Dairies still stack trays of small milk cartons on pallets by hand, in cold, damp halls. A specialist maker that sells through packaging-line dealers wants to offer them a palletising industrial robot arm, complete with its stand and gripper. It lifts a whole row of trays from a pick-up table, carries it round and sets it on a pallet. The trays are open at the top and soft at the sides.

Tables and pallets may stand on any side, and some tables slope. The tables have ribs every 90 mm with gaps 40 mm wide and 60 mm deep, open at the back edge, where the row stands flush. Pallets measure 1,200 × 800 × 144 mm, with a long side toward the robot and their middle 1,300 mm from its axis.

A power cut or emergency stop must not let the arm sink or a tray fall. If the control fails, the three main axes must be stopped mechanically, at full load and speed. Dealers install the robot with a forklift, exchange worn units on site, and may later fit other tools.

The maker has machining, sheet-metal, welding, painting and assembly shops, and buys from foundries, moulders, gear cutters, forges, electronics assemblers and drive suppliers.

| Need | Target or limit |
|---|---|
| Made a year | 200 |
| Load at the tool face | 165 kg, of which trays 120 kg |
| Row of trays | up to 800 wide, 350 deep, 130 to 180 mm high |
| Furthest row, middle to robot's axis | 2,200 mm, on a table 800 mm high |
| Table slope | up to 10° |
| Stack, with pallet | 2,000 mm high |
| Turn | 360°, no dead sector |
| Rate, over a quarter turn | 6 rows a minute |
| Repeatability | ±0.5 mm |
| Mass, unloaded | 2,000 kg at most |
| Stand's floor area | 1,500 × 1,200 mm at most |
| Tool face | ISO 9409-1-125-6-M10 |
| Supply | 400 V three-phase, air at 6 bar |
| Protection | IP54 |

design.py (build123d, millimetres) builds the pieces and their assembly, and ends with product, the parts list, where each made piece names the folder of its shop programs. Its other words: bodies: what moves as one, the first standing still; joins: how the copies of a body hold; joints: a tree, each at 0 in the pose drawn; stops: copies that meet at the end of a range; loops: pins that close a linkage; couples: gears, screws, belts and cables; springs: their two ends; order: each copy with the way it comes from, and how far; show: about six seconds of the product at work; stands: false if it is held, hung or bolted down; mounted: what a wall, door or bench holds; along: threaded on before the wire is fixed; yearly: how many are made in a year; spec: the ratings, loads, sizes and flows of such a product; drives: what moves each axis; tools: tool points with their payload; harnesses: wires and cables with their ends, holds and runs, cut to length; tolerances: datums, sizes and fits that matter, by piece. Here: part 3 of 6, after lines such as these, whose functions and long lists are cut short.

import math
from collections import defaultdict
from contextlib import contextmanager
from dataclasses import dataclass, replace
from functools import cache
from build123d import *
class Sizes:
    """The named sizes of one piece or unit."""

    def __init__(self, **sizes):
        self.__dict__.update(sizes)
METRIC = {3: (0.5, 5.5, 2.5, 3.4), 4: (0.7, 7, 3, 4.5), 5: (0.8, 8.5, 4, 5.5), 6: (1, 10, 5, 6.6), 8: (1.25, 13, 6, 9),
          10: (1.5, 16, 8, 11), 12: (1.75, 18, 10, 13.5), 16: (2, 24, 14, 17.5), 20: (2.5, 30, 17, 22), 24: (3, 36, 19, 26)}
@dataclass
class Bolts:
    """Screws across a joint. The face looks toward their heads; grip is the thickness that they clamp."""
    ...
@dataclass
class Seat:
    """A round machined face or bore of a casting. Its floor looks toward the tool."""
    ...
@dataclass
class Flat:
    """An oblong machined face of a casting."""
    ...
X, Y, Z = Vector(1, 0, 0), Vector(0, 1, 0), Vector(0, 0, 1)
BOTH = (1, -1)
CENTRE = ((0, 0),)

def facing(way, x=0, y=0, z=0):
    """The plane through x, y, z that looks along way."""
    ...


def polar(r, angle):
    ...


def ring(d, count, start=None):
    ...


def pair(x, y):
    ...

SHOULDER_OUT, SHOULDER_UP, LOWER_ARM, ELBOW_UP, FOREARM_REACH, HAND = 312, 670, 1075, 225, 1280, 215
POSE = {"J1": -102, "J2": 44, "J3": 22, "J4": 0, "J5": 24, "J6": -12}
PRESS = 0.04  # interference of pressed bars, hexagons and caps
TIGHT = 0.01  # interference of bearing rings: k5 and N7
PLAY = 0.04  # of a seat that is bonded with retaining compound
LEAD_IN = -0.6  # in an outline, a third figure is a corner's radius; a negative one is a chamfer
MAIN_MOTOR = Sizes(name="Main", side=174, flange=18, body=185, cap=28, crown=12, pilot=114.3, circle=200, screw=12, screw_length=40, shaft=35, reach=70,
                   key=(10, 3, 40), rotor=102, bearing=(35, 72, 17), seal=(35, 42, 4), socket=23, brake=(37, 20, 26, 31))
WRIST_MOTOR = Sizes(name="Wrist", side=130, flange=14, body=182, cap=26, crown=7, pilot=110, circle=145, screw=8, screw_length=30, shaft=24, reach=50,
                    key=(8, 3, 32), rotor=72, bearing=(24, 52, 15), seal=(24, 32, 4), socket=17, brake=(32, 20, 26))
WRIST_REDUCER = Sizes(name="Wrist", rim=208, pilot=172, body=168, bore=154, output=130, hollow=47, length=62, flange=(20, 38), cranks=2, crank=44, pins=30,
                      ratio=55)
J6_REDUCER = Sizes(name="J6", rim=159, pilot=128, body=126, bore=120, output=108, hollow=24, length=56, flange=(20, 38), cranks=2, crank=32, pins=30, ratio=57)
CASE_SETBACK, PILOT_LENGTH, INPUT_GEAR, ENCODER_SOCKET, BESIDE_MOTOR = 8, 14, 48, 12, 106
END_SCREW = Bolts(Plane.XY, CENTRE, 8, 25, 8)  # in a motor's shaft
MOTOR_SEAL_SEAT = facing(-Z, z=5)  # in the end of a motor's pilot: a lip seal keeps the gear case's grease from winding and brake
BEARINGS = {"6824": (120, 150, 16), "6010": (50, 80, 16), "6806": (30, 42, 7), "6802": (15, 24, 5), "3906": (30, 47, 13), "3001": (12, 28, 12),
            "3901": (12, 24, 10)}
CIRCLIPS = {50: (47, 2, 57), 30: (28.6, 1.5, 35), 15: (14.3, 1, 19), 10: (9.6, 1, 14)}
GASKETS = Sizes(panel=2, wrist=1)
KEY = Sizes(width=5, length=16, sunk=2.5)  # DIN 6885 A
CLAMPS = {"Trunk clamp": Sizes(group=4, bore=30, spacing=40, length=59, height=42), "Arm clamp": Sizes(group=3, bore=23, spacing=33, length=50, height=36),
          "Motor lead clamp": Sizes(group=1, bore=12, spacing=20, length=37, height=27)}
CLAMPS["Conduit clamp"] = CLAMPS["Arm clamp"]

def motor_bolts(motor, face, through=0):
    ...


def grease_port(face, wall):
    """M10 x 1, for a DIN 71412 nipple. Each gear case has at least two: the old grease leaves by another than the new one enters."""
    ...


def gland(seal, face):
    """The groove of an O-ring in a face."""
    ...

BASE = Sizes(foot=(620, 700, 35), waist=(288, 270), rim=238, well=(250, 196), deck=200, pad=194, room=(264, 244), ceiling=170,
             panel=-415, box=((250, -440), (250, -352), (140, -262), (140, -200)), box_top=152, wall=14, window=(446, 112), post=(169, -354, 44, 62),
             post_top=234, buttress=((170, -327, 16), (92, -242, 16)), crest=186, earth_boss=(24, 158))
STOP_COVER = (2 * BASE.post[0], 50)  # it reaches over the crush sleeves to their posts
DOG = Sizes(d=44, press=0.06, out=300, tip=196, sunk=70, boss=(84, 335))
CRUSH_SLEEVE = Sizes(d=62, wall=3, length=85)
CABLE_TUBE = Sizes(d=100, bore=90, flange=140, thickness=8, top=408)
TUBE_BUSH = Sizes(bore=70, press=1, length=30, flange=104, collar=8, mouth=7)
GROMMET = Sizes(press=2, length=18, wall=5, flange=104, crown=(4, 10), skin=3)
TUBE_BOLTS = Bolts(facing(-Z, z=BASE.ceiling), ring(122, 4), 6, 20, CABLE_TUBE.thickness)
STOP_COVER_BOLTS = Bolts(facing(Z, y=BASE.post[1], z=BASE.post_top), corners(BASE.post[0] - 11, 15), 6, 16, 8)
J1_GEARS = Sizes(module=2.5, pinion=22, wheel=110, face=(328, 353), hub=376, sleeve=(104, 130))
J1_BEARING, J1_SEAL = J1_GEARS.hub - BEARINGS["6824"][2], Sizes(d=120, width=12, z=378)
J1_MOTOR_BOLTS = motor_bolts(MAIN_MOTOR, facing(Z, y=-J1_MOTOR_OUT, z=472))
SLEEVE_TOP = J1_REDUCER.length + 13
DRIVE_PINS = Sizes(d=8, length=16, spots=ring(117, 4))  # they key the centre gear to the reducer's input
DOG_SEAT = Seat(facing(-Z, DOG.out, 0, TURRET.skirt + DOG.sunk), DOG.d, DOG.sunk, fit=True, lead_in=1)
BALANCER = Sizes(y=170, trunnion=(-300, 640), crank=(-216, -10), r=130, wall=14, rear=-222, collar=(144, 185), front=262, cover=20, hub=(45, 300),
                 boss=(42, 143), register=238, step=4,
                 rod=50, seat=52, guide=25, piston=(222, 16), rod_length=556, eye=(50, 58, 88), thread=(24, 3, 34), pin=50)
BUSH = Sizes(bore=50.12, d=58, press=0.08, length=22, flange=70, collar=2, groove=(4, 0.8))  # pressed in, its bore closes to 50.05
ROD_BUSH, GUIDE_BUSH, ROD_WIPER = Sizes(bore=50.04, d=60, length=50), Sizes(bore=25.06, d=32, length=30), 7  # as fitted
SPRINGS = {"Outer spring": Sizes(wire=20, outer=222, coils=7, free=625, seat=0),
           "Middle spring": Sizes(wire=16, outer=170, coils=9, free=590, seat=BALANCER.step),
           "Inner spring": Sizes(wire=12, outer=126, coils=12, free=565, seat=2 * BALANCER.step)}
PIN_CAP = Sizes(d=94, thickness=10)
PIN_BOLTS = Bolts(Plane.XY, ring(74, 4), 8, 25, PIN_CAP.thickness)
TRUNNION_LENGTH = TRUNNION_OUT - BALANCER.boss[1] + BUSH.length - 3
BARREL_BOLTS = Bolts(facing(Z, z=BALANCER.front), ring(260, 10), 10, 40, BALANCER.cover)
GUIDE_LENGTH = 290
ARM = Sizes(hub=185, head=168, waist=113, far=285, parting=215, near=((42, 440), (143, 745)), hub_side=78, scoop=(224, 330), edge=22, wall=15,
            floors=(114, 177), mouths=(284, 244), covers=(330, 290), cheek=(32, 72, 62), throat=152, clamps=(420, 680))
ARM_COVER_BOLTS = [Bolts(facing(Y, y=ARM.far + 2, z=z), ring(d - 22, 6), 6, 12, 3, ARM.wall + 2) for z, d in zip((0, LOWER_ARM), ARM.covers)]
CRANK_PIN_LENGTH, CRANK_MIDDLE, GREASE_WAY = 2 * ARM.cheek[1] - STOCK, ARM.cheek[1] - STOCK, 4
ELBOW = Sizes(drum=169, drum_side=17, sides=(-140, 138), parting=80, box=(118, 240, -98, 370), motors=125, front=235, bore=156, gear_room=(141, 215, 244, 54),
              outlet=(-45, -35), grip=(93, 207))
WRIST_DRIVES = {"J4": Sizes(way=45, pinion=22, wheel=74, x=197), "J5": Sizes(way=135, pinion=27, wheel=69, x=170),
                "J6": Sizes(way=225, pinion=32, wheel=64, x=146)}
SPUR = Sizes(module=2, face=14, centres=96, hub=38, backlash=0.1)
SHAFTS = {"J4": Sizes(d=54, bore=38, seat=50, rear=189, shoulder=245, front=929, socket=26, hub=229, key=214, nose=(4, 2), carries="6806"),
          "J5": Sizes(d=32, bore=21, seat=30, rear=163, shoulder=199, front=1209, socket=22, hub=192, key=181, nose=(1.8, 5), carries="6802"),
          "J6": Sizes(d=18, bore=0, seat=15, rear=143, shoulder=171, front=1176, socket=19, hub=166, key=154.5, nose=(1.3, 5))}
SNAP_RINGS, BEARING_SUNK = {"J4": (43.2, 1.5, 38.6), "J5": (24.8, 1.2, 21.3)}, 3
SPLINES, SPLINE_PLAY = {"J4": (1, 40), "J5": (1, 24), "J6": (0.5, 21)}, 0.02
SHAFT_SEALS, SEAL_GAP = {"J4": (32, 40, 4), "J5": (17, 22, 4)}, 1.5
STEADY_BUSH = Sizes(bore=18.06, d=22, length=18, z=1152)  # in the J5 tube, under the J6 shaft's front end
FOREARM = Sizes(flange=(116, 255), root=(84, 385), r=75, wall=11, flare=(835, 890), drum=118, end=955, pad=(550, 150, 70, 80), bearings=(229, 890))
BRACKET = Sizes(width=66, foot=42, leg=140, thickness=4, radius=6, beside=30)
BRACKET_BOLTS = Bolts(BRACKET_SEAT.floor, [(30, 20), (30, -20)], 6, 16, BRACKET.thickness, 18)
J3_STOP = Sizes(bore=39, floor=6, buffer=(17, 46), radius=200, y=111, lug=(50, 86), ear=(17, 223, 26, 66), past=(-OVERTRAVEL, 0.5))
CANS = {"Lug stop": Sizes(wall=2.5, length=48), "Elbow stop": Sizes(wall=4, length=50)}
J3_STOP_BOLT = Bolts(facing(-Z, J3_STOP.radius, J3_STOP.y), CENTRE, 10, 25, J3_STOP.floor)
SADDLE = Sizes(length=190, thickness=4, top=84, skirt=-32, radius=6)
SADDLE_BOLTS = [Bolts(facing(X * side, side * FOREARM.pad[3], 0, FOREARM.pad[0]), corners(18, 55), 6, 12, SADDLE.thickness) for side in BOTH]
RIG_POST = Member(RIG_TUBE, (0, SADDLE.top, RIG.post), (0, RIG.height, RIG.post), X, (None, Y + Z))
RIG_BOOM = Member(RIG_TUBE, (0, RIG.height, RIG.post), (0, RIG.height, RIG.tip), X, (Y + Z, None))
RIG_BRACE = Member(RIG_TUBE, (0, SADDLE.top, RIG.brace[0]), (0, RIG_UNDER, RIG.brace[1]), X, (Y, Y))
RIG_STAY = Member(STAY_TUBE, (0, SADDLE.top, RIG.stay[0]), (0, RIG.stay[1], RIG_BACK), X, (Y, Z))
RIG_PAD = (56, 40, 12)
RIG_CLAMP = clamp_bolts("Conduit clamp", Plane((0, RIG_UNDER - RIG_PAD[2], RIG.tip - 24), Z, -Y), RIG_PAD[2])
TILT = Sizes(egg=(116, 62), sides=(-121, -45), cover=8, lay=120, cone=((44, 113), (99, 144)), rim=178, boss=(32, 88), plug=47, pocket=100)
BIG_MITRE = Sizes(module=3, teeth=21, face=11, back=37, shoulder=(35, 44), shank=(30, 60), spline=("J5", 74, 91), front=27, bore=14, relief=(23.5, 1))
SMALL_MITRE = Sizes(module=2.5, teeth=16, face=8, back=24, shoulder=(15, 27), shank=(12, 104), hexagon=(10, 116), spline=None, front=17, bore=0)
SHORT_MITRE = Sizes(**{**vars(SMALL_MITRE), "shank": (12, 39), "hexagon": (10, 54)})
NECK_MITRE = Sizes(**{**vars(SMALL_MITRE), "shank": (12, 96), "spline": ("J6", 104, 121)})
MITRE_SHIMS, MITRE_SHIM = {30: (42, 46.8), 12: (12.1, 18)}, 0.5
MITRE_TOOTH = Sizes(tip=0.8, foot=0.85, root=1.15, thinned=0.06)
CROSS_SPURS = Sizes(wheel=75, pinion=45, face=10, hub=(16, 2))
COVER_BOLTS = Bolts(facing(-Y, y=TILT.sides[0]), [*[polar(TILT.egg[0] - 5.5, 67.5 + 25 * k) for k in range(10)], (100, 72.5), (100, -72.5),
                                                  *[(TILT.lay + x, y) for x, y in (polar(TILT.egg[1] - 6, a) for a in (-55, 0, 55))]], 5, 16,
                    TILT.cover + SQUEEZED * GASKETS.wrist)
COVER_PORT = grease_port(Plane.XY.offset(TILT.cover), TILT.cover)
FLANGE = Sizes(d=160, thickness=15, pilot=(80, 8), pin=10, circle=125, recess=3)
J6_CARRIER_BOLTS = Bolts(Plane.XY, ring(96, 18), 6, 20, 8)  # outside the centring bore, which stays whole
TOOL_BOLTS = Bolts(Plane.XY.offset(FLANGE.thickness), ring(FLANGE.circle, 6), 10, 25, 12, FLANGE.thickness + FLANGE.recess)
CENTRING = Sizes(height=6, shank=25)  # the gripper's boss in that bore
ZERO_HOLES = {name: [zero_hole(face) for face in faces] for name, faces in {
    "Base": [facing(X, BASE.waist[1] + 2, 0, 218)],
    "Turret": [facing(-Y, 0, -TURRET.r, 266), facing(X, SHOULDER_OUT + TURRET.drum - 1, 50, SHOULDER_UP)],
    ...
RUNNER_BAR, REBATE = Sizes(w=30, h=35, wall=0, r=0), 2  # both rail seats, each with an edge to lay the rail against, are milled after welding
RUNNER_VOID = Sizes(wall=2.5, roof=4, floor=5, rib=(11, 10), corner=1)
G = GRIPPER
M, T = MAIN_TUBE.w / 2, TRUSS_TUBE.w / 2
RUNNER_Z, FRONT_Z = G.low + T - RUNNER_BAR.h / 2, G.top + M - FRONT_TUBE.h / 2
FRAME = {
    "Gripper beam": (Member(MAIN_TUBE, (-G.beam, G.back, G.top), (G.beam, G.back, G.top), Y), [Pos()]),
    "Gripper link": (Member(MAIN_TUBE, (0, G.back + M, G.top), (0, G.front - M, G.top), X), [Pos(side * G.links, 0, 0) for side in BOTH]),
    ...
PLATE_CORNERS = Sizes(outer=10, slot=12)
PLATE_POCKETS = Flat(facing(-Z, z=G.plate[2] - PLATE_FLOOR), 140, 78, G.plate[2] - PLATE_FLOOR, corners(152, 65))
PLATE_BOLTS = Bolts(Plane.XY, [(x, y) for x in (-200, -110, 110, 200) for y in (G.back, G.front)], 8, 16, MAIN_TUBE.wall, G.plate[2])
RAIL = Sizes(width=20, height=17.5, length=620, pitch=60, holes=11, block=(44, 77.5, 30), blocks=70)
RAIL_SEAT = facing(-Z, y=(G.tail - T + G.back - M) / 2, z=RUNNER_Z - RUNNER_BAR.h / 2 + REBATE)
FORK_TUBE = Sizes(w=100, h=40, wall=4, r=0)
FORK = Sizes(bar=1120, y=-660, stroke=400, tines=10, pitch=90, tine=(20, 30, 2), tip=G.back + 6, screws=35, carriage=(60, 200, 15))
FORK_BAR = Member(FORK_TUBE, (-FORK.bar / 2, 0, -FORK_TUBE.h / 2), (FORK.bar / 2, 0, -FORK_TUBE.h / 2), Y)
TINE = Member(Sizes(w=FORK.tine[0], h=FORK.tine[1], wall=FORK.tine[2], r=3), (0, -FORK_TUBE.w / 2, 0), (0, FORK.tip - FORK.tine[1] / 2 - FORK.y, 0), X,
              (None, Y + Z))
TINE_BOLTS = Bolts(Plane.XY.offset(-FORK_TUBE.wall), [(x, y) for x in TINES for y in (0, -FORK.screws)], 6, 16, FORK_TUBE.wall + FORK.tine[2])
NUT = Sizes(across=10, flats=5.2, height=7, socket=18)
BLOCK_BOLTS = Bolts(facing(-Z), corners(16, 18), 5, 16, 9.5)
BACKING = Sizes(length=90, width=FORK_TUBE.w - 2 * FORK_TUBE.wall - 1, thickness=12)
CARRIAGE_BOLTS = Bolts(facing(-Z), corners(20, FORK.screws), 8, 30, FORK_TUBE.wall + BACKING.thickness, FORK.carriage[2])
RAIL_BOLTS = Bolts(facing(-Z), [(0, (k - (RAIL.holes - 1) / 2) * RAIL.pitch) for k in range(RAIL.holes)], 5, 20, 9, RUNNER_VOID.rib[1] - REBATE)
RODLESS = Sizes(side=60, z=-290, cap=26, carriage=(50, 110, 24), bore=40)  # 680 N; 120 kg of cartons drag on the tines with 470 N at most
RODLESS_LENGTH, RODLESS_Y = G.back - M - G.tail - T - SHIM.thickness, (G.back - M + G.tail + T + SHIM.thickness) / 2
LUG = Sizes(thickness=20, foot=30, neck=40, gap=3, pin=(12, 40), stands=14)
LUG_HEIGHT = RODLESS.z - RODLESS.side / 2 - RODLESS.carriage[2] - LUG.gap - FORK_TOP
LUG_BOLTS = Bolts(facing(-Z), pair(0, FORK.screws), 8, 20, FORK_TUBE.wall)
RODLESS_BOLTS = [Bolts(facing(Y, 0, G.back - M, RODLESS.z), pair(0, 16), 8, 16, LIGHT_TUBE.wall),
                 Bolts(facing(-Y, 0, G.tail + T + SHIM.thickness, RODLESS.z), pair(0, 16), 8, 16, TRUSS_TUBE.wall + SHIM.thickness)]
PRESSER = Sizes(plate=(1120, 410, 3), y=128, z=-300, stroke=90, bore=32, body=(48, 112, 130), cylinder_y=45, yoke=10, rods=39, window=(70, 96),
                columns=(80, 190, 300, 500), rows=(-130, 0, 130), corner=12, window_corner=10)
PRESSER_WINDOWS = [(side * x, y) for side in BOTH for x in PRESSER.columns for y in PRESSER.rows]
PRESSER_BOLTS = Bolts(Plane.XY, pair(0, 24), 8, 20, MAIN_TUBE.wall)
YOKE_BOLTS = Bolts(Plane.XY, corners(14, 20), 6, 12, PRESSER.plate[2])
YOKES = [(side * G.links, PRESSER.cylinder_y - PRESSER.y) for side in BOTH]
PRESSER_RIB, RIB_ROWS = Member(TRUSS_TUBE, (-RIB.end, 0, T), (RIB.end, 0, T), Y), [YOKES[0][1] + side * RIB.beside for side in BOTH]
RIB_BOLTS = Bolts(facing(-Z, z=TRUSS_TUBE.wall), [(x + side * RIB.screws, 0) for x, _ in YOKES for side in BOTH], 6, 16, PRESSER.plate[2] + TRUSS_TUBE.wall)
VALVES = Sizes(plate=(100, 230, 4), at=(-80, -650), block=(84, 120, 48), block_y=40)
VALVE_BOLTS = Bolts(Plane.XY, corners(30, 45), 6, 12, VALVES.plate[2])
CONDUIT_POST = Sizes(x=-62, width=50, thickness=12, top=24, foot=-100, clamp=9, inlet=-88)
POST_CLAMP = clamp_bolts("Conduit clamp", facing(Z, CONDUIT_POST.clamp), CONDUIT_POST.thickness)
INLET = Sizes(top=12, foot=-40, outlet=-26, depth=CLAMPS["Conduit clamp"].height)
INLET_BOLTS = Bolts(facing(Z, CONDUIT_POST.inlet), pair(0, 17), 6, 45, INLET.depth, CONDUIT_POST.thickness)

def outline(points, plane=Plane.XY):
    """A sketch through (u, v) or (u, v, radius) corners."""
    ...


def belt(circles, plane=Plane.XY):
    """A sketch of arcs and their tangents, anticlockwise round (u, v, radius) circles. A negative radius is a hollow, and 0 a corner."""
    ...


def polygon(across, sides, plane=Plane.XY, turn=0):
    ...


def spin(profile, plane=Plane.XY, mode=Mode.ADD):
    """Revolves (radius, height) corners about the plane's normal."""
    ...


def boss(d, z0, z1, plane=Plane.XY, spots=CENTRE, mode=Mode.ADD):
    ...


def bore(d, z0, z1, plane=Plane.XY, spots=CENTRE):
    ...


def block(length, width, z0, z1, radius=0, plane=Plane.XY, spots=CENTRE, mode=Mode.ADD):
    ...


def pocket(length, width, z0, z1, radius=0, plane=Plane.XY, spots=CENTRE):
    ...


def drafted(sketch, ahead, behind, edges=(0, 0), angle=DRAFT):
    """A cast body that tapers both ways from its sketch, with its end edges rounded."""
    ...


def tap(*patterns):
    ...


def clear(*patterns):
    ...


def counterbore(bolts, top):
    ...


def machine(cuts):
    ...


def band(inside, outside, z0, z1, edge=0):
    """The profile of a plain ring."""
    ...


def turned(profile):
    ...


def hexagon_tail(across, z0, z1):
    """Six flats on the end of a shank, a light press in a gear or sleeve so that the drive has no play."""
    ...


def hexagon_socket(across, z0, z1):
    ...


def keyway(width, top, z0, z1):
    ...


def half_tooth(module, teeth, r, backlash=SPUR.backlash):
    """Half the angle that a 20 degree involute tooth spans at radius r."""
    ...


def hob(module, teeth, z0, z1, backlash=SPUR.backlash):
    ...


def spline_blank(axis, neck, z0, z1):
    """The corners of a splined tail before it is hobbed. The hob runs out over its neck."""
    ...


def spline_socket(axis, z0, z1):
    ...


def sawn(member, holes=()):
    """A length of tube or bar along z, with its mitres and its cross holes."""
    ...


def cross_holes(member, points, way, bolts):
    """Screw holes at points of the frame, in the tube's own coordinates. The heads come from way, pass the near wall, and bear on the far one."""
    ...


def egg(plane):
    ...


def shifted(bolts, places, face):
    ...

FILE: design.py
def make_crush_sleeve():
    return turned(band(CRUSH_SLEEVE.d - 2 * CRUSH_SLEEVE.wall, CRUSH_SLEEVE.d, 0, CRUSH_SLEEVE.length))


def make_stop_buffer():
    return turned(band(J3_STOP.buffer[0], J3_STOP.bore + 1, 0, J3_STOP.buffer[1], -1))


def can_profile(name):
    hole, inside, length = J3_STOP_BOLT.clearance / 2, J3_STOP.bore / 2, CANS[name].length
    outside = inside + CANS[name].wall
    return [(hole, 0), (outside, 0, LEAD_IN), (outside, length, LEAD_IN), (inside, length, LEAD_IN), (inside, J3_STOP.floor), (hole, J3_STOP.floor)]


def make_elbow_stop():
    return turned(can_profile("Elbow stop"))


def make_lug_stop():
    return turned(can_profile("Lug stop"))


def make_stop_cover():
    with BuildPart() as cover:
        block(*STOP_COVER, 0, STOP_COVER_BOLTS.grip, 5)
        clear(STOP_COVER_BOLTS.on(Plane.XY))
    return cover.part


STOP_DOG = band(0, DOG.d + DOG.press, 0, DOG_SEAT.floor.origin.Z - DOG.tip, -1.5)


def make_stop_dog():
    return turned(STOP_DOG)


TUBE_LENGTH = CABLE_TUBE.top - BASE.ceiling
CABLE_TUBE_PROFILE = [(CABLE_TUBE.bore / 2, -CABLE_TUBE.thickness, -3), (CABLE_TUBE.flange / 2, -CABLE_TUBE.thickness, LEAD_IN), (CABLE_TUBE.flange / 2, 0),
                      (CABLE_TUBE.d / 2 - 0.02, 0), (CABLE_TUBE.d / 2 - 0.02, TUBE_LENGTH, -1.5), (CABLE_TUBE.bore / 2, TUBE_LENGTH, -2)]


def make_cable_tube():
    with BuildPart() as tube:
        spin(CABLE_TUBE_PROFILE)
        clear(TUBE_BOLTS.on(facing(-Z)))
    return tube.part


TUBE_BUSH_PROFILE = [(TUBE_BUSH.bore / 2, -TUBE_BUSH.collar, -TUBE_BUSH.mouth), (TUBE_BUSH.flange / 2, -TUBE_BUSH.collar, -2), (TUBE_BUSH.flange / 2, 0),
                     ((CABLE_TUBE.bore + TUBE_BUSH.press) / 2, 0), ((CABLE_TUBE.bore + TUBE_BUSH.press) / 2, TUBE_BUSH.length, -1),
                     (TUBE_BUSH.bore / 2, TUBE_BUSH.length, -3)]


def make_tube_bush():
    return turned(TUBE_BUSH_PROFILE)

def make_tube_grommet():
    """Its crown sheds water outward, over the tube's lip."""
    g, lip, plug = GROMMET, CLAMPS["Trunk clamp"].bore / 2, (CABLE_TUBE.bore + GROMMET.press) / 2
    return turned([(lip, g.crown[1] - g.skin), (plug - g.wall, 1), (plug - g.wall, -g.length), (plug, -g.length, -1.5), (plug, 0), (g.flange / 2, 0),
                   (g.flange / 2, g.crown[0], 2), (lip, g.crown[1], 1)])


# ================================================================ gears and shafts
def tip_radius(module, teeth):
    return module * (teeth + 2) / 2


CENTRE_GEAR_SEAT = BASE.deck + SLEEVE_TOP - J1_GEARS.face[0]
CENTRE_GEAR_WIDTH, CENTRE_GEAR_HEIGHT = J1_GEARS.face[1] - J1_GEARS.face[0], J1_GEARS.hub - J1_GEARS.face[0]
CENTRE_GEAR = [(J1_GEARS.sleeve[0] / 2, CENTRE_GEAR_SEAT), ((J1_GEARS.sleeve[1] - PRESS) / 2, CENTRE_GEAR_SEAT), ((J1_GEARS.sleeve[1] - PRESS) / 2, 0, LEAD_IN),
               (tip_radius(J1_GEARS.module, J1_GEARS.wheel), 0), (tip_radius(J1_GEARS.module, J1_GEARS.wheel), CENTRE_GEAR_WIDTH),
               (64, CENTRE_GEAR_WIDTH), (64, J1_BEARING - J1_GEARS.face[0]), ((BEARINGS["6824"][0] + TIGHT) / 2, J1_BEARING - J1_GEARS.face[0]),
               ((BEARINGS["6824"][0] + TIGHT) / 2, CENTRE_GEAR_HEIGHT, LEAD_IN), (J1_GEARS.sleeve[0] / 2, CENTRE_GEAR_HEIGHT, LEAD_IN)]


def make_centre_gear():
    with BuildPart() as gear:
        spin(CENTRE_GEAR)
        bore(DRIVE_PINS.d, 0, DRIVE_PINS.length / 2 + 4, Plane.XY.offset(CENTRE_GEAR_SEAT), DRIVE_PINS.spots)
        hob(J1_GEARS.module, J1_GEARS.wheel, 0, CENTRE_GEAR_WIDTH)
    return gear.part


def pinion_sizes(motor, module, teeth, face, hub):
    """A pinion on a motor's shaft, z from the motor's flange: keyed, and drawn onto the shaft's end by a screw."""
    start, web, tip = 10, motor.reach + END_SCREW.grip, tip_radius(module, teeth)
    end = max(face[1], web)
    nose = [(hub / 2, face[1]), (hub / 2, end, LEAD_IN)] if end > face[1] else []
    well = [(7.5, end), (7.5, web)] if end > web else []
    profile = [(motor.shaft / 2, start, LEAD_IN), (hub / 2, start, LEAD_IN), (hub / 2, face[0]), (tip, face[0]), (tip, face[1]), *nose, *well,
               (END_SCREW.clearance / 2, web), (END_SCREW.clearance / 2, motor.reach), (motor.shaft / 2, motor.reach)]
    return Sizes(profile=profile, module=module, teeth=teeth, face=face, bore=(motor.shaft, start, motor.reach),
                 keyway=(motor.key[0], motor.shaft / 2 + motor.key[1] + 0.3, start, motor.key[2] + 2))


def wheel_sizes(axis):
    """The gear on the rear end of a drive shaft, z from its rear face. Its hub bears on a bearing's inner ring."""
    drive, shaft = WRIST_DRIVES[axis], SHAFTS[axis]
    length, tip, r = shaft.hub - drive.x, tip_radius(SPUR.module, drive.wheel), (shaft.seat + TIGHT) / 2
    nose, hub_end = r + shaft.nose[0], length - shaft.nose[1]
    profile = [(r, 0, LEAD_IN), (tip, 0), (tip, SPUR.face), (r + 8, SPUR.face), (r + 8, hub_end, LEAD_IN), (nose, hub_end), (nose, length), (r, length, -0.3)]
    return Sizes(profile=profile, module=SPUR.module, teeth=drive.wheel, face=(0, SPUR.face), bore=(shaft.seat, 0, length),
                 keyway=(KEY.width, r + KEY.width - KEY.sunk + 0.3, 0, length))


def cross_spur_sizes(teeth):
    (hub, lift), r, tip = CROSS_SPURS.hub, SMALL_MITRE.hexagon[0] / 2, tip_radius(SPUR.module, teeth)
    length = lift + CROSS_SPURS.face
    return Sizes(profile=[(r, 0), (hub / 2, 0), (hub / 2, lift), (tip, lift), (tip, length), (r, length)], module=SPUR.module, teeth=teeth, face=(lift, length),
                 bore=(2 * r, 0, length), keyway=None)


J1_TEETH_AT = [J1_MOTOR_BOLTS.face.origin.Z - z for z in J1_GEARS.face[::-1]]
GEARS = {"J1 pinion": pinion_sizes(MAIN_MOTOR, J1_GEARS.module, J1_GEARS.pinion, (J1_TEETH_AT[0] - 1, J1_TEETH_AT[1] + 1), 48),
         **{f"{axis} pinion": pinion_sizes(WRIST_MOTOR, SPUR.module, d.pinion, (d.x - ELBOW.motors, d.x - ELBOW.motors + SPUR.face), SPUR.hub)
            for axis, d in WRIST_DRIVES.items()},
         **{f"{axis} shaft gear": wheel_sizes(axis) for axis in SHAFTS},
         "Cross gear": cross_spur_sizes(CROSS_SPURS.wheel), "Lay gear": cross_spur_sizes(CROSS_SPURS.pinion)}


def spur_gear(sizes):
    with BuildPart() as gear:
        spin(sizes.profile)
        if sizes.keyway:
            keyway(*sizes.keyway)
        else:
            hexagon_socket(*sizes.bore)
        hob(sizes.module, sizes.teeth, *sizes.face)
    return gear.part


def make_j1_pinion():
    return spur_gear(GEARS["J1 pinion"])


def make_j4_pinion():
    return spur_gear(GEARS["J4 pinion"])


def make_j5_pinion():
    return spur_gear(GEARS["J5 pinion"])


def make_j6_pinion():
    return spur_gear(GEARS["J6 pinion"])


def make_j4_shaft_gear():
    return spur_gear(GEARS["J4 shaft gear"])


def make_j5_shaft_gear():
    return spur_gear(GEARS["J5 shaft gear"])


def make_j6_shaft_gear():
    return spur_gear(GEARS["J6 shaft gear"])


def make_cross_gear():
    return spur_gear(GEARS["Cross gear"])


def make_lay_gear():
    return spur_gear(GEARS["Lay gear"])


def groove(seat, z0):
    """The corners of a circlip groove."""
    d, width, _ = CIRCLIPS[seat]
    r = (seat + TIGHT) / 2
    return [(r, z0 - 0.05), (d / 2, z0 - 0.05), (d / 2, z0 + width + 0.05), (r, z0 + width + 0.05)]


def rear_circlip(axis):
    return WRIST_DRIVES[axis].x - CIRCLIPS[SHAFTS[axis].seat][1]


FRONT_CIRCLIP = FOREARM.bearings[1] + BEARINGS["6010"][2]


def bearing_seat(axis):
    """Where the bearing in a tube begins."""
    return SHAFTS[axis].rear + BEARING_SUNK


def snap_groove(axis):
    """Its diameter and its two flanks."""
    d, width, _ = SNAP_RINGS[axis]
    return d, bearing_seat(axis) - width - 0.1, bearing_seat(axis)


def seal_seat(axis):
    """Where the lip seal in a tube begins."""
    return bearing_seat(axis) + BEARINGS[SHAFTS[axis].carries][2] + SEAL_GAP


def shaft_profile(axis):
    s, (module, teeth) = SHAFTS[axis], SPLINES[axis]
    seat, r = (s.seat + TIGHT) / 2, s.d / 2
    land, land_end = SHAFT_SEALS["J5"][0] / 2, seal_seat("J5") + 8
    shoulder = [(land, s.shoulder, -0.2), (land, land_end), (r, land_end)] if axis == "J6" else [(r, s.shoulder, -0.2)]
    rear = [(seat, s.rear, LEAD_IN), *groove(s.seat, rear_circlip(axis)), (seat, s.shoulder), *shoulder]
    front = [(r, FOREARM.bearings[1]), (seat, FOREARM.bearings[1]), *groove(s.seat, FRONT_CIRCLIP),
             (seat, s.front, LEAD_IN)] if axis == "J4" else [(r, s.front, LEAD_IN)]
    pilot = module * (teeth - 2) / 2
    mouth = (pilot, s.front, -2.4 * module)  # a cone wider than the spline leads it in
    if not s.bore:
        floor = s.front - s.socket - 4
        return [(0, s.rear), *rear, *front, mouth, (pilot, floor), (0, floor)]
    (_, outside, width), (_, seal, seal_width) = BEARINGS[s.carries], SHAFT_SEALS[axis]
    steady = [(STEADY_BUSH.d / 2, STEADY_BUSH.z), (s.bore / 2, STEADY_BUSH.z)] if axis == "J5" else []
    floor = bearing_seat(axis) + width
    return [*rear, *front, mouth, *steady, (s.bore / 2, seal_seat(axis) + seal_width), (seal / 2, seal_seat(axis) + seal_width), (seal / 2, floor),
            ((outside - TIGHT) / 2, floor), ((outside - TIGHT) / 2, s.rear, LEAD_IN)]


def keyseat(axis):
    s = SHAFTS[axis]
    return Flat(Plane((s.seat / 2 - KEY.sunk, 0, s.key), Z, X), KEY.length, KEY.width, KEY.sunk, corner=KEY.width / 2 - 0.1)


def drive_shaft(axis):
    s = SHAFTS[axis]
    with BuildPart() as shaft:
        spin(shaft_profile(axis))
        if axis in SNAP_RINGS:
            bore(*snap_groove(axis))
        machine([keyseat(axis)])
        spline_socket(axis, s.front - s.socket, s.front)  # a sliding fit: the wrist comes off as one
    return shaft.part


def make_j4_drive_tube():
    return drive_shaft("J4")


def make_j5_drive_tube():
    return drive_shaft("J5")


def make_j6_drive_shaft():
    return drive_shaft("J6")


def cone_point(distance, height):
    """Radius and distance from the apex of a point at a height above the 45 degree pitch cone."""
    return (distance + height) / math.sqrt(2), (distance - height) / math.sqrt(2)


def cone_distance(m):
    return m.module * m.teeth / math.sqrt(2)


def mitre_profile(m):
    outer = cone_distance(m)
    inner = outer - m.face
    (shoulder, shoulder_end), (shank, shank_end) = m.shoulder, m.shank
    r, seat = (shank + TIGHT) / 2, shoulder_end if m.bore else shoulder_end - MITRE_SHIM
    head = [(inner * math.sqrt(2) - m.front, m.front), cone_point(inner, MITRE_TOOTH.tip * m.module * inner / outer),
            cone_point(outer, MITRE_TOOTH.tip * m.module),
            (outer * math.sqrt(2) - m.back, m.back), (shoulder / 2, m.back), (shoulder / 2, seat), (r, seat)]
    if not m.spline:
        across, end = m.hexagon
        return [(0, m.front), *head, (r, end - 0.05), *groove(across, end)[1:], ((across + TIGHT) / 2, end + 3, LEAD_IN), (0, end + 3)]
    axis, start, end = m.spline
    tail = [(r, shank_end, -0.4), *spline_blank(axis, shank_end, start, end), (m.bore / 2, end)]
    if not m.bore:
        return [(0, m.front), *head, *tail]
    (_, outside, width), (relief, depth) = BEARINGS["3001"], m.relief  # the seat's floor bears on the outer ring alone
    floor = m.front + width
    return [*head, *groove(shank, shoulder_end + BEARINGS["3906"][2]), *tail, (m.bore / 2, floor + depth), (relief / 2, floor + depth), (relief / 2, floor),
            ((outside - TIGHT) / 2, floor), ((outside - TIGHT) / 2, m.front, LEAD_IN)]


def mitre_gap(m):
    """Half of the gap that lies on +x, at the outer end of the teeth: its root, and a flank from its foot to beyond the tip."""
    outer, virtual = cone_distance(m), m.teeth * math.sqrt(2)
    x, z = cone_point(outer, -MITRE_TOOTH.root * m.module)
    flank = [Vector(x, 0, z)]
    for height in (-MITRE_TOOTH.foot, 0, 1.3):
        r = outer + height * m.module
        along, across = polar(r, 180 / virtual - half_tooth(m.module, virtual, r, MITRE_TOOTH.thinned))
        x, z = cone_point(outer, along - outer)
        flank.append(Vector(x, across, z))
    return flank


def mitre_gear(m):
    """A straight mitre gear with stub teeth, in one piece with its shank."""
    def section(scale):
        root, *left = [p * scale for p in mitre_gap(m)]
        right = [Vector(p.X, -p.Y, p.Z) for p in left]
        return Wire([Edge.make_three_point_arc(*left), Edge.make_line(left[2], right[2]), Edge.make_three_point_arc(*right[::-1]),
                     Edge.make_three_point_arc(right[0], root, left[0])])

    gap = Solid.make_loft([section(0.55), section(1.05)], ruled=True)
    with BuildPart() as gear:
        spin(mitre_profile(m))
        if m.spline:
            hob(*SPLINES[m.spline[0]], *m.spline[1:], SPLINE_PLAY)
        else:
            hexagon_tail(m.hexagon[0], m.shank[1], m.hexagon[1])
        add([Rot(0, 0, (k + 0.5) * 360 / m.teeth) * gap for k in range(m.teeth)], mode=Mode.SUBTRACT)
    return gear.part


def make_j5_mitre_gear():
    return mitre_gear(BIG_MITRE)


def make_j6_mitre_shaft():
    return mitre_gear(SMALL_MITRE)


def make_j6_neck_shaft():
    return mitre_gear(NECK_MITRE)


def make_j6_mitre_gear():
    return mitre_gear(SHORT_MITRE)


# ================================================================ balancer
def pin_profile(d, length):
    return [(0, -length), (d / 2 - 0.01, -length, -1.5), (d / 2 - 0.01, 0), (PIN_CAP.d / 2, 0), (PIN_CAP.d / 2, PIN_CAP.thickness, -1.5),
            (0, PIN_CAP.thickness)]


PINS = {"Trunnion pin": pin_profile(BALANCER.pin, TRUNNION_LENGTH), "Crank pin": pin_profile(BALANCER.pin, CRANK_PIN_LENGTH)}
GUIDE_BAR = band(0, BALANCER.guide - 0.02, -GUIDE_LENGTH, PIN_CAP.thickness, -1)
GUIDE_CAP = band(BALANCER.guide + PLAY / 2, PIN_CAP.d, 0, PIN_CAP.thickness, LEAD_IN)
PIN_PORTS = {name: grease_port(Plane.XY.offset(PIN_CAP.thickness), PIN_CAP.thickness + depth) for name, depth in zip(PINS, (TRUNNION_LENGTH, CRANK_MIDDLE))}


def make_trunnion_pin():
    with BuildPart() as pin:
        spin(PINS["Trunnion pin"])
        clear(PIN_BOLTS)
        tap(PIN_PORTS["Trunnion pin"])
    return pin.part


def make_crank_pin():
    with BuildPart() as pin:
        spin(PINS["Crank pin"])
        clear(PIN_BOLTS)
        bore(GREASE_WAY, 0, BALANCER.pin, facing(Y, z=-CRANK_MIDDLE))  # it opens between the eye's bushes
        tap(PIN_PORTS["Crank pin"])
    return pin.part


def make_guide_cap():
    with BuildPart() as cap:
        spin(GUIDE_CAP)
        clear(PIN_BOLTS)
    return cap.part


def make_guide_bar():
    return turned(GUIDE_BAR)


BUSH_PROFILE = [(BUSH.bore / 2, -BUSH.length + 1, LEAD_IN), ((BUSH.d + BUSH.press) / 2, -BUSH.length + 1, LEAD_IN), ((BUSH.d + BUSH.press) / 2, 0),
                (BUSH.flange / 2, 0),
                (BUSH.flange / 2, BUSH.collar), (BUSH.bore / 2, BUSH.collar, LEAD_IN)]
BUSH_GROOVE = (BUSH.groove[0], BUSH.bore / 2 + BUSH.groove[1], 1 - BUSH.length, BUSH.collar)  # it leads the grease along the pin to the collar


def spring_steps(z, side):
    """The corners of a spring plate, from outside in: each spring stands on a step, and the next step centres it."""
    radii = [(s.outer / 2 - s.wire - 1, z + side * s.seat) for s in SPRINGS.values()]
    return [corner for r, seat in radii for corner in ((r, seat), (r, seat + side * BALANCER.step, -1))]


STEPS_HIGH = len(SPRINGS) * BALANCER.step
COVER_HUB, REGISTER = BALANCER.hub[1] - BALANCER.front, BALANCER.register / 2 - 0.03
BALANCER_COVER = [(ROD_BUSH.d / 2, -BALANCER.step - STEPS_HIGH, LEAD_IN), *spring_steps(-BALANCER.step, -1)[::-1], (REGISTER, -BALANCER.step, LEAD_IN),
                  (REGISTER, 0), (BALANCER.collar[0] - 1, 0, LEAD_IN), (BALANCER.collar[0] - 1, BALANCER.cover, -3), (BALANCER.hub[0] + 12, BALANCER.cover),
                  (BALANCER.hub[0], COVER_HUB), (ROD_BUSH.d / 2, COVER_HUB, LEAD_IN)]
# The rod, z from the middle of the eye, and its piston, z from its own rear face. The rod is ground so far under size that its chrome brings it to f7
ROD_END, ROD_SHOULDER, ROD_GROUND = -BALANCER.rod_length - BALANCER.piston[1], -BALANCER.eye[2], BALANCER.rod - 0.06
ROD_TIP, ROD_HEAD = ROD_SHOULDER + BALANCER.thread[2], ROD_END - 8
# The piston's seat is a raised step: its bore passes over the chrome with 1 mm to spare all round
PISTON_SEAT, PISTON_HUB = (BALANCER.seat + PRESS) / 2, BALANCER.piston[1] + STEPS_HIGH
BALANCER_ROD = [(GUIDE_BUSH.d / 2, ROD_HEAD, -1), (32, ROD_HEAD, LEAD_IN), (32, ROD_END), (PISTON_SEAT, ROD_END),
                (PISTON_SEAT, ROD_END + PISTON_HUB, -0.4), (ROD_GROUND / 2, ROD_END + PISTON_HUB), (ROD_GROUND / 2, ROD_SHOULDER, -1.5),
                (10, ROD_SHOULDER), (10, ROD_SHOULDER + 6), (BALANCER.thread[0] / 2, ROD_SHOULDER + 6), (BALANCER.thread[0] / 2, ROD_TIP, -2), (0, ROD_TIP),
                (0, ROD_END + GUIDE_LENGTH - 20), (BALANCER.guide / 2 + 0.5, ROD_END + GUIDE_LENGTH - 20),
                (BALANCER.guide / 2 + 0.5, ROD_HEAD + GUIDE_BUSH.length), (GUIDE_BUSH.d / 2, ROD_HEAD + GUIDE_BUSH.length)]
PISTON = [(BALANCER.seat / 2, 0, -1), (BALANCER.piston[0] / 2, 0, -4), (BALANCER.piston[0] / 2, BALANCER.piston[1], LEAD_IN),
          *spring_steps(BALANCER.piston[1], 1), (BALANCER.seat / 2, PISTON_HUB, LEAD_IN)]


def make_pivot_bush():
    with BuildPart() as bush:
        spin(BUSH_PROFILE)
        keyway(*BUSH_GROOVE)
    return bush.part


def plain_bush(sizes):
    return turned(band(sizes.bore, sizes.d + PRESS, 0, sizes.length, LEAD_IN))


def make_rod_wiper():
    r, outer = ROD_GROUND / 2, (ROD_BUSH.d + PRESS) / 2
    return turned([(r + 1.5, 0), (outer, 0, LEAD_IN), (outer, ROD_WIPER), (r + 2, ROD_WIPER), (r - 0.1, ROD_WIPER + 2)])


def make_balancer_cover():
    with BuildPart() as cover:
        spin(BALANCER_COVER)
        clear(BARREL_BOLTS.on(Plane.XY))
    return cover.part


def make_balancer_rod():
    return turned(BALANCER_ROD)


def make_balancer_piston():
    return turned(PISTON)


EYE_THREAD = Bolts(facing(-X, -BALANCER.eye[2]), CENTRE, BALANCER.thread[0], BALANCER.thread[2], 0)


def make_rod_eye():
    r, width, shank = BALANCER.eye
    with BuildPart() as eye:
        extrude(belt([(0, 0, r), (6 - shank, 25, 6), (6 - shank, -25, 6)]), width / 2, both=True)
        bore(BUSH.d, -width / 2, width / 2)
        tap(EYE_THREAD)
    return eye.part


def balancer_line(j2):
    """From the trunnions to the crank pin, in the turret."""
    crank = (Pos(SHOULDER_OUT, 0, SHOULDER_UP) * Rot(0, j2, 0) * Pos(BALANCER.crank[0], 0, BALANCER.crank[1])).position
    return crank - Vector(BALANCER.trunnion[0], 0, BALANCER.trunnion[1])


def fitted_length(s):
    return BALANCER.front - BALANCER.step + BALANCER.rod_length - balancer_line(POSE["J2"]).length - 2 * s.seat


def coil_spring(s):
    return turned(band(s.outer - 2 * s.wire, s.outer, 0, fitted_length(s)))


def make_outer_spring():
    return coil_spring(SPRINGS["Outer spring"])


def make_middle_spring():
    return coil_spring(SPRINGS["Middle spring"])


def make_inner_spring():
    return coil_spring(SPRINGS["Inner spring"])


# ================================================================ covers, tool flange, outrigger
def arm_cover(k):
    bolts = ARM_COVER_BOLTS[k].on(Plane.XY)
    with BuildPart() as cover:
        boss(ARM.covers[k], 0, bolts.grip)
        clear(bolts)
    return cover.part


def make_shoulder_cover():
    return arm_cover(0)


def make_elbow_cover():
    return arm_cover(1)


def make_wrist_cover():
    with BuildPart() as cover:
        extrude(egg(Plane.XY), TILT.cover)
        clear(COVER_BOLTS.on(Plane.XY))
        tap(COVER_PORT)
    return cover.part


def make_wrist_gasket():
    with BuildPart() as gasket:
        extrude(egg(Plane.XY), GASKETS.wrist)
        bore(WRIST_REDUCER.rim + 1, 0, GASKETS.wrist)
        bore(TILT.pocket, 0, GASKETS.wrist, spots=[(TILT.lay, 0)])
        clear(COVER_BOLTS.on(Plane.XY))
    return gasket.part


TOOL_FLANGE = [(0, 0), (J6_REDUCER.output / 2, 0), (J6_REDUCER.output / 2, -FLANGE.recess, LEAD_IN), (FLANGE.d / 2, -FLANGE.recess, LEAD_IN),
               (FLANGE.d / 2, FLANGE.thickness, -1),
               (FLANGE.pilot[0] / 2, FLANGE.thickness, LEAD_IN), (FLANGE.pilot[0] / 2, FLANGE.thickness - FLANGE.pilot[1]),
               (0, FLANGE.thickness - FLANGE.pilot[1])]
TOOL_PIN = [(FLANGE.circle / 2, 0)]


def make_tool_flange():
    with BuildPart() as flange:
        spin(TOOL_FLANGE)
        counterbore(J6_CARRIER_BOLTS, FLANGE.thickness)
        bore(FLANGE.pin, -FLANGE.recess, FLANGE.thickness, spots=TOOL_PIN)
        machine(ZERO_HOLES["Tool flange"])
        tap(TOOL_BOLTS)
    return flange.part


def make_outrigger_saddle():
    s, x = SADDLE, FOREARM.pad[3]
    half = [(x, s.top - s.thickness, s.radius), (x, s.skirt), (x + s.thickness, s.skirt), (x + s.thickness, s.top, s.radius + s.thickness)]
    with BuildPart() as saddle:
        extrude(outline(half + [(-p[0], *p[1:]) for p in half[::-1]], Plane.XY.offset(FOREARM.pad[0])), s.length / 2, both=True)
        clear(*SADDLE_BOLTS)
    return saddle.part


def make_conduit_bracket():
    b, t = BRACKET, BRACKET.thickness
    with BuildPart() as bracket:
        extrude(outline([(0, 0, b.radius + t), (b.foot, 0), (b.foot, t), (t, t, b.radius), (t, b.leg), (0, b.leg)], Plane.XZ), b.width / 2, both=True)
        clear(BRACKET_BOLTS.on(Plane.XY))
    return bracket.part


def make_outrigger_post():
    return sawn(RIG_POST)


def make_outrigger_boom():
    return sawn(RIG_BOOM)


def make_outrigger_brace():
    return sawn(RIG_BRACE)


def make_outrigger_stay():
    return sawn(RIG_STAY)


def make_outrigger_pad():
    with BuildPart() as pad:
        block(RIG_PAD[1], RIG_PAD[0], -RIG_PAD[2], 0)
        tap(RIG_CLAMP.on(Plane.XY))
    return pad.part


# ================================================================ gripper
def frame_holes(name):
    """The screw holes of a member of the frame."""
    member = FRAME[name][0]
    holes = {"Gripper beam": ([(x, y, G.top) for x, y in PLATE_BOLTS.spots if y == G.back], -Z, PLATE_BOLTS),
             "Gripper front beam": ([(x, y, FRONT_Z) for x, y in PLATE_BOLTS.spots if y == G.front], -Z, PLATE_BOLTS),
             "Gripper link": ([(0, PRESSER.cylinder_y + y, G.top) for _, y in PRESSER_BOLTS.spots], Z, PRESSER_BOLTS),
             "Gripper centre post": ([(0, G.back, RODLESS.z + z) for _, z in RODLESS_BOLTS[0].spots], Y, RODLESS_BOLTS[0]),
             "Gripper cylinder post": ([(0, G.tail, RODLESS.z + z) for _, z in RODLESS_BOLTS[1].spots], -Y, RODLESS_BOLTS[1])}
    return cross_holes(member, *holes[name]) if name in holes else []


def frame_tube(name):
    return sawn(FRAME[name][0], frame_holes(name))


def make_gripper_beam():
    return frame_tube("Gripper beam")


def make_gripper_link():
    return frame_tube("Gripper link")


def make_gripper_front_beam():
    return frame_tube("Gripper front beam")


def make_gripper_post():
    return frame_tube("Gripper post")


def make_gripper_stay():
    return frame_tube("Gripper stay")


def make_gripper_centre_post():
    return frame_tube("Gripper centre post")


def make_gripper_bar():
    return frame_tube("Gripper bar")


def make_gripper_stud():
    return frame_tube("Gripper stud")


def make_gripper_low_stud():
    return frame_tube("Gripper low stud")


def make_gripper_fence():
    return frame_tube("Gripper fence")


def make_gripper_sill():
    return frame_tube("Gripper sill")


def make_gripper_tail_post():
    return frame_tube("Gripper tail post")


def make_gripper_cylinder_post():
    return frame_tube("Gripper cylinder post")


def make_gripper_chord():
    return frame_tube("Gripper chord")


def make_gripper_strut():
    return frame_tube("Gripper strut")


def make_gripper_brace():
    return frame_tube("Gripper brace")


def make_gripper_tail_brace():
    return frame_tube("Gripper tail brace")


def make_gripper_knee():
    return frame_tube("Gripper knee")


def make_gripper_right_diagonal():
    return frame_tube("Gripper right diagonal")


def make_gripper_left_diagonal():
    return frame_tube("Gripper left diagonal")


RUNNER_THREADS = RAIL_BOLTS.on(Plane(FRAME["Gripper runner"][0].plane.location.inverse() * RAIL_SEAT.location))
RUNNER_SEAT = Flat(RUNNER_THREADS.face, RAIL.width + 20, RAIL.length + 30, REBATE, [(10, 0)])


def runner_void():
    """The corners of the runner's hollow. The rail lies toward +y."""
    v, under = RUNNER_VOID, RUNNER_BAR.h / 2
    x, rib = RUNNER_BAR.w / 2 - v.wall, v.rib[0] / 2
    half = [(x, v.roof - under), (x, under - v.floor), (rib, under - v.floor), (rib, under - v.rib[1])]
    return [(side * u, y, v.corner) for side in BOTH for u, y in half[::side]]


def make_gripper_runner():
    length = FRAME["Gripper runner"][0].length
    with BuildPart() as runner:
        block(RUNNER_BAR.w, RUNNER_BAR.h, 0, length)
        extrude(outline(runner_void()), length, mode=Mode.SUBTRACT)
        machine([RUNNER_SEAT])
        tap(RUNNER_THREADS)
    return runner.part


PLATE_THREADS = PLATE_BOLTS.on(Plane.XY.offset(G.plate[2]))


def make_gripper_plate():
    with BuildPart() as plate:
        block(*G.plate[:2], 0, G.plate[2], PLATE_CORNERS.outer)
        pocket(*G.slot[1:], 0, G.plate[2], PLATE_CORNERS.slot, spots=pair(G.slot[0], 0))
        machine([PLATE_POCKETS])
        clear(TOOL_BOLTS.on(Plane.XY))
        bore(CENTRING.shank, 0, G.plate[2])
        bore(FLANGE.pin, 0, G.plate[2], spots=TOOL_PIN)
        tap(PLATE_THREADS)
    return plate.part


CENTRING_BOSS = [(0, 1 - G.plate[2]), ((CENTRING.shank + PRESS) / 2, 1 - G.plate[2], LEAD_IN), ((CENTRING.shank + PRESS) / 2, 0),
                 *band(0, FLANGE.pilot[0] - 0.04, 0, CENTRING.height, LEAD_IN)[1:]]


def make_centring_boss():
    return turned(CENTRING_BOSS)


CARRIAGE_SCREWS = shifted(CARRIAGE_BOLTS, pair(G.side, 0), CARRIAGE_BOLTS.face)
BLOCK_SCREWS = shifted(BLOCK_BOLTS, pair(0, RAIL.blocks), facing(-Z, z=FORK.carriage[2]))
FORK_BAR_HOLES = [(at, along, shank, NUT.socket if bolts is TINE_BOLTS else head) for bolts in (TINE_BOLTS, CARRIAGE_SCREWS, LUG_BOLTS)
                  for at, along, shank, head in cross_holes(FORK_BAR, [(*spot, -FORK_TUBE.h / 2) for spot in bolts.spots], -Z, bolts)]


def make_fork_bar():
    return sawn(FORK_BAR, FORK_BAR_HOLES)


def make_carriage_plate():
    with BuildPart() as plate:
        block(*FORK.carriage[:2], 0, FORK.carriage[2])
        counterbore(BLOCK_SCREWS, FORK.carriage[2])
        tap(CARRIAGE_BOLTS)
    return plate.part


def make_backing_plate():
    with BuildPart() as plate:
        block(BACKING.length, BACKING.width, 0, BACKING.thickness)
        clear(CARRIAGE_BOLTS.on(Plane.XY))
    return plate.part


TINE_HOLES = cross_holes(TINE, [(0, y, 0) for _, y in TINE_BOLTS.spots[:2]], Z, TINE_BOLTS)


def make_tine():
    return sawn(TINE, TINE_HOLES)

LUG_THREADS = LUG_BOLTS.on(Plane((0, 0, LUG.thickness / 2), Z, -Y))
LUG_PIN = Seat(facing(Y, 0, LUG_HEIGHT + LUG.stands - LUG.pin[1], LUG.thickness / 2), LUG.pin[0], LUG.pin[1] - LUG.stands, fit=True)


def make_fork_lug():
    half = [(FORK_TUBE.w / 2, 0), (FORK_TUBE.w / 2, LUG.foot, 6), (LUG.neck / 2, LUG.foot, 12), (LUG.neck / 2, LUG_HEIGHT, 6)]
    with BuildPart() as lug:
        extrude(outline(half + [(-x, *rest) for x, *rest in half[::-1]]), LUG.thickness)
        machine([LUG_PIN])
        tap(LUG_THREADS)
    return lug.part


RIB_HOLES = [(at, along, shank, NUT.socket) for at, along, shank, _ in cross_holes(PRESSER_RIB, [(*spot, T) for spot in RIB_BOLTS.spots], Z, RIB_BOLTS)]


def make_presser_plate():
    p = PRESSER
    with BuildPart() as plate:
        block(*p.plate[:2], 0, p.plate[2], p.corner)
        pocket(*p.window, 0, p.plate[2], p.window_corner, spots=PRESSER_WINDOWS)
        clear(shifted(YOKE_BOLTS, YOKES, Plane.XY), *[RIB_BOLTS.on(facing(Z, y=y)) for y in RIB_ROWS])
    return plate.part


def make_presser_rib():
    return sawn(PRESSER_RIB, RIB_HOLES)


def make_valve_plate():
    with BuildPart() as plate:
        block(*VALVES.plate[:2], 0, VALVES.plate[2], 6)
        clear(shifted(VALVE_BOLTS, [(0, VALVES.block_y)], Plane.XY))
    return plate.part


def make_valve_island():
    width, length, height = VALVES.block
    with BuildPart() as island:
        block(width, length, 0, height / 2, 3)
        block(26, length - 14, height / 2, height, 3, spots=pair(16, 0))
        tap(VALVE_BOLTS.on(facing(-Z)))
    return island.part


def make_conduit_post():
    p = CONDUIT_POST
    with BuildPart() as post:
        block(p.top - p.foot, p.width, -p.thickness, 0, spots=[((p.top + p.foot) / 2, 0)])
        tap(POST_CLAMP, INLET_BOLTS)
    return post.part


def make_hose_inlet():
    with BuildPart() as inlet:
        block(INLET.top - INLET.foot, CONDUIT_POST.width, 0, INLET.depth, 4, spots=[((INLET.top + INLET.foot) / 2, 0)])
        clear(INLET_BOLTS.on(Plane.XY))
    return inlet.part


def make_guide_rail():
    with BuildPart() as rail:
        extrude(outline(rail_section(0), Plane.XZ), RAIL.length / 2, both=True)
        counterbore(RAIL_BOLTS, RAIL.height)
    return rail.part


def rail_section(play):
    x = RAIL.width / 2 + play
    half = [(x, 0), (x, -6), (x - 2, -8), (x, -10), (x, -RAIL.height - play)]
    return half + [(-u, v) for u, v in half[::-1]]


def make_guide_block():
    with BuildPart() as carriage:
        block(*RAIL.block[:2], -RAIL.block[2], -4.6, 2)
        extrude(outline(rail_section(0.04), Plane.XZ), RAIL.block[1], both=True, mode=Mode.SUBTRACT)
        tap(BLOCK_BOLTS.on(facing(-Z, z=-RAIL.block[2])))
    return carriage.part


RODLESS_THREADS = [bolts.on(facing(Y * side, y=side * RODLESS_LENGTH / 2)) for bolts, side in zip(RODLESS_BOLTS, BOTH)]


def make_fork_cylinder():
    r, slot = RODLESS, FORK.stroke + RODLESS.carriage[1]
    middle = FORK.y + FORK.stroke / 2 - RODLESS_Y
    with BuildPart() as barrel:
        block(r.side, r.side, -RODLESS_LENGTH / 2, RODLESS_LENGTH / 2, 5, facing(Y))
        for side in BOTH:
            block(r.side + 4, r.side + 4, -r.cap, 0, 5, facing(Y * side, y=side * RODLESS_LENGTH / 2))
        pocket(4, RODLESS_LENGTH - 2 * r.cap, r.side / 2 - 3, r.side, spots=pair(12, 0))  # sensor slots
        bore(r.bore, middle - slot / 2, middle + slot / 2, facing(Y))
        pocket(8.1, slot, -r.side, 0, spots=[(0, middle)])
        tap(*RODLESS_THREADS)
    return barrel.part


def make_fork_piston():
    r, (width, length, height) = RODLESS, RODLESS.carriage
    with BuildPart() as piston:
        boss(r.bore - 0.1, -length / 2, length / 2, facing(Y))
        block(8, length - 20, -r.side / 2 - 1, 0)
        block(width, length - 10, -r.side / 2 - height, -r.side / 2 - 0.5, 3)
        pocket(LUG.pin[0] + 4, LUG.pin[0] + 0.1, 0, LUG.stands, LUG.pin[0] / 2, Plane.XY.offset(-r.side / 2 - height))
    return piston.part


YOKE_DROP = G.top - M - PRESSER.z
YOKE_THREADS = YOKE_BOLTS.on(facing(-Z, z=-YOKE_DROP))


def make_presser_cylinder():
    p, depth = PRESSER, PRESSER.body[2]
    with BuildPart() as body:
        block(*p.body[:2], -depth, 0, 4)
        bore(p.bore, 8 - depth, 18 - depth + p.stroke)
        bore(16.1, -depth, -2, spots=pair(0, p.rods))
        bore(12.1, -depth, 10 - depth)
        tap(PRESSER_BOLTS)
    return body.part


def make_presser_piston():
    p, depth = PRESSER, PRESSER.body[2]
    with BuildPart() as piston:
        block(p.body[0] - 4, p.body[1] - 4, -YOKE_DROP, p.yoke - YOKE_DROP, 4)
        boss(16, -YOKE_DROP, 34 - depth, spots=pair(0, p.rods))
        boss(12, -YOKE_DROP, 10 - depth)
        boss(p.bore - 0.1, 8 - depth, 18 - depth)
        tap(YOKE_THREADS)
    return piston.part


# ================================================================ bought motors: z from the flange along the shaft
def motor_housing(m):
    (_, seat, width), room = m.bearing, m.side - 22
    with BuildPart() as housing:
        block(m.side - 6, m.side - 6, -m.body, -m.flange)
        block(m.side, m.side, -m.body, 44 - m.body)
        across = m.circle - METRIC[m.screw][1] - 3
        block(across, across, -m.body, 0, plane=Plane.XY.rotated((0, 0, 45)), mode=Mode.INTERSECT)
        block(m.side, m.side, -m.flange, 0, 14)
        spin(band(0, m.pilot - 0.03, 0, 5)[:2] + [(m.pilot / 2 - 0.015, 5, LEAD_IN), (0, 5)])
        spin([(0, 5), (m.shaft / 2 + 1, 5), (m.shaft / 2 + 1, -2), (seat / 2, -2), (seat / 2, -2 - width), (room / 2, -2 - width),
              (room / 2, width + 2 - m.body),
              (seat / 2, width + 2 - m.body), (seat / 2, 2 - m.body), (8, 2 - m.body), (8, -m.body), (0, -m.body)], mode=Mode.SUBTRACT)
        bore(m.seal[1], 0, m.seal[2], MOTOR_SEAL_SEAT)
        machine([gland(f"{m.name} motor", Plane.XY)])
        clear(motor_bolts(m, facing(-Z)))
    return housing.part


STACK = (-116, -32)  # of the laminations; the brake lies behind them


def motor_stator(m):
    r, outer = m.rotor / 2 + 1, m.side / 2 - 11
    return turned([(r, STACK[0]), (r + 3, STACK[0]), (r + 3, STACK[0] - 11, 3), (outer - 4, STACK[0] - 11, 3), (outer - 4, STACK[0]), (outer, STACK[0]),
                   (outer, STACK[1]), (outer - 4, STACK[1]), (outer - 4, STACK[1] + 11, 3), (r + 3, STACK[1] + 11, 3), (r + 3, STACK[1]), (r, STACK[1])])


def rotor_thread(m):
    return END_SCREW.on(Plane.XY.offset(m.reach))


def motor_rotor(m):
    r, width = m.shaft / 2 - 0.01, m.bearing[2]
    with BuildPart() as rotor:
        spin([(0, m.reach), (r, m.reach, -1), (r, -2 - width), (r + 3, -2 - width), (r + 3, STACK[1]), (m.rotor / 2, STACK[1]), (m.rotor / 2, STACK[0]),
              (r + 3, STACK[0]),
              (r + 3, width + 2 - m.body), (r, width + 2 - m.body), (r, 3 - m.body), (5, 3 - m.body), (5, -14 - m.body), (0, -14 - m.body)])
        block(2 * m.key[1] + 4, m.key[0] - 0.02, 11, m.key[2], spots=[(m.shaft / 2 - 2, 0)])
        tap(rotor_thread(m))
    return rotor.part


def motor_brake(m):
    z, (length, *gaps) = m.bearing[2] + 2 - m.body, m.brake
    with BuildPart() as brake:
        spin(band(m.shaft + 7, m.side - 30, z, z + length, -1))
        for gap in gaps:  # coil, armature and friction discs
            spin(band(m.side - 46, m.side - 28, z + gap, z + gap + 1.5), mode=Mode.SUBTRACT)
    return brake.part


def motor_bearing(m):
    return turned(band(m.shaft + 0.04, m.bearing[1], 0, m.bearing[2], -0.5))


def motor_cap(m, sides):
    across = m.side - (0 if sides == 8 else 6)
    with BuildPart() as cap:
        add(drafted(polygon(across, sides, turn=180 / sides), m.cap, 0, (3, 0), 5))
        spin([(0, m.cap), (0.25 * m.side, m.cap), (0.21 * m.side, m.cap + m.crown, 3), (0, m.cap + m.crown)])
        spin([(0, 0), (across / 2 - 4, 0), (across / 2 - 7, m.cap - 3), (0, m.cap - 3)], mode=Mode.SUBTRACT)
        boss(7, m.cap, m.cap + 2, spots=ring(0.78 * m.side, 4))  # screw heads
    return cap.part


def make_main_motor_cap():
    return motor_cap(MAIN_MOTOR, 8)


def make_wrist_motor_cap():
    return motor_cap(WRIST_MOTOR, 16)


def make_encoder():
    return turned([(5.5, 0), (30, 0), (30, 20, 2), (0, 20), (0, 16), (5.5, 16)])


def angled_socket(d):
    """A turnable right-angle receptacle; its mouth looks along +x."""
    with BuildPart() as socket:
        block(d + 4, d + 4, 0, 4, 3)
        block(d, d, 0, socket_mouth(d).Z + d / 2 + 1, 4)
        boss(d - 1, 0, socket_mouth(d).X, facing(X, z=socket_mouth(d).Z))
    return socket.part


def socket_mouth(d):
    return Vector(d / 2 + 14, 0, d / 2 + 7)


def make_main_power_socket():
    return angled_socket(MAIN_MOTOR.socket)


def make_wrist_power_socket():
    return angled_socket(WRIST_MOTOR.socket)


def make_encoder_socket():
    return angled_socket(ENCODER_SOCKET)


def make_main_motor_housing():
    return motor_housing(MAIN_MOTOR)


def make_main_motor_stator():
    return motor_stator(MAIN_MOTOR)


def make_main_motor_rotor():
    return motor_rotor(MAIN_MOTOR)


def make_main_motor_brake():
    return motor_brake(MAIN_MOTOR)


def make_main_motor_bearing():
    return motor_bearing(MAIN_MOTOR)


def make_wrist_motor_housing():
    return motor_housing(WRIST_MOTOR)
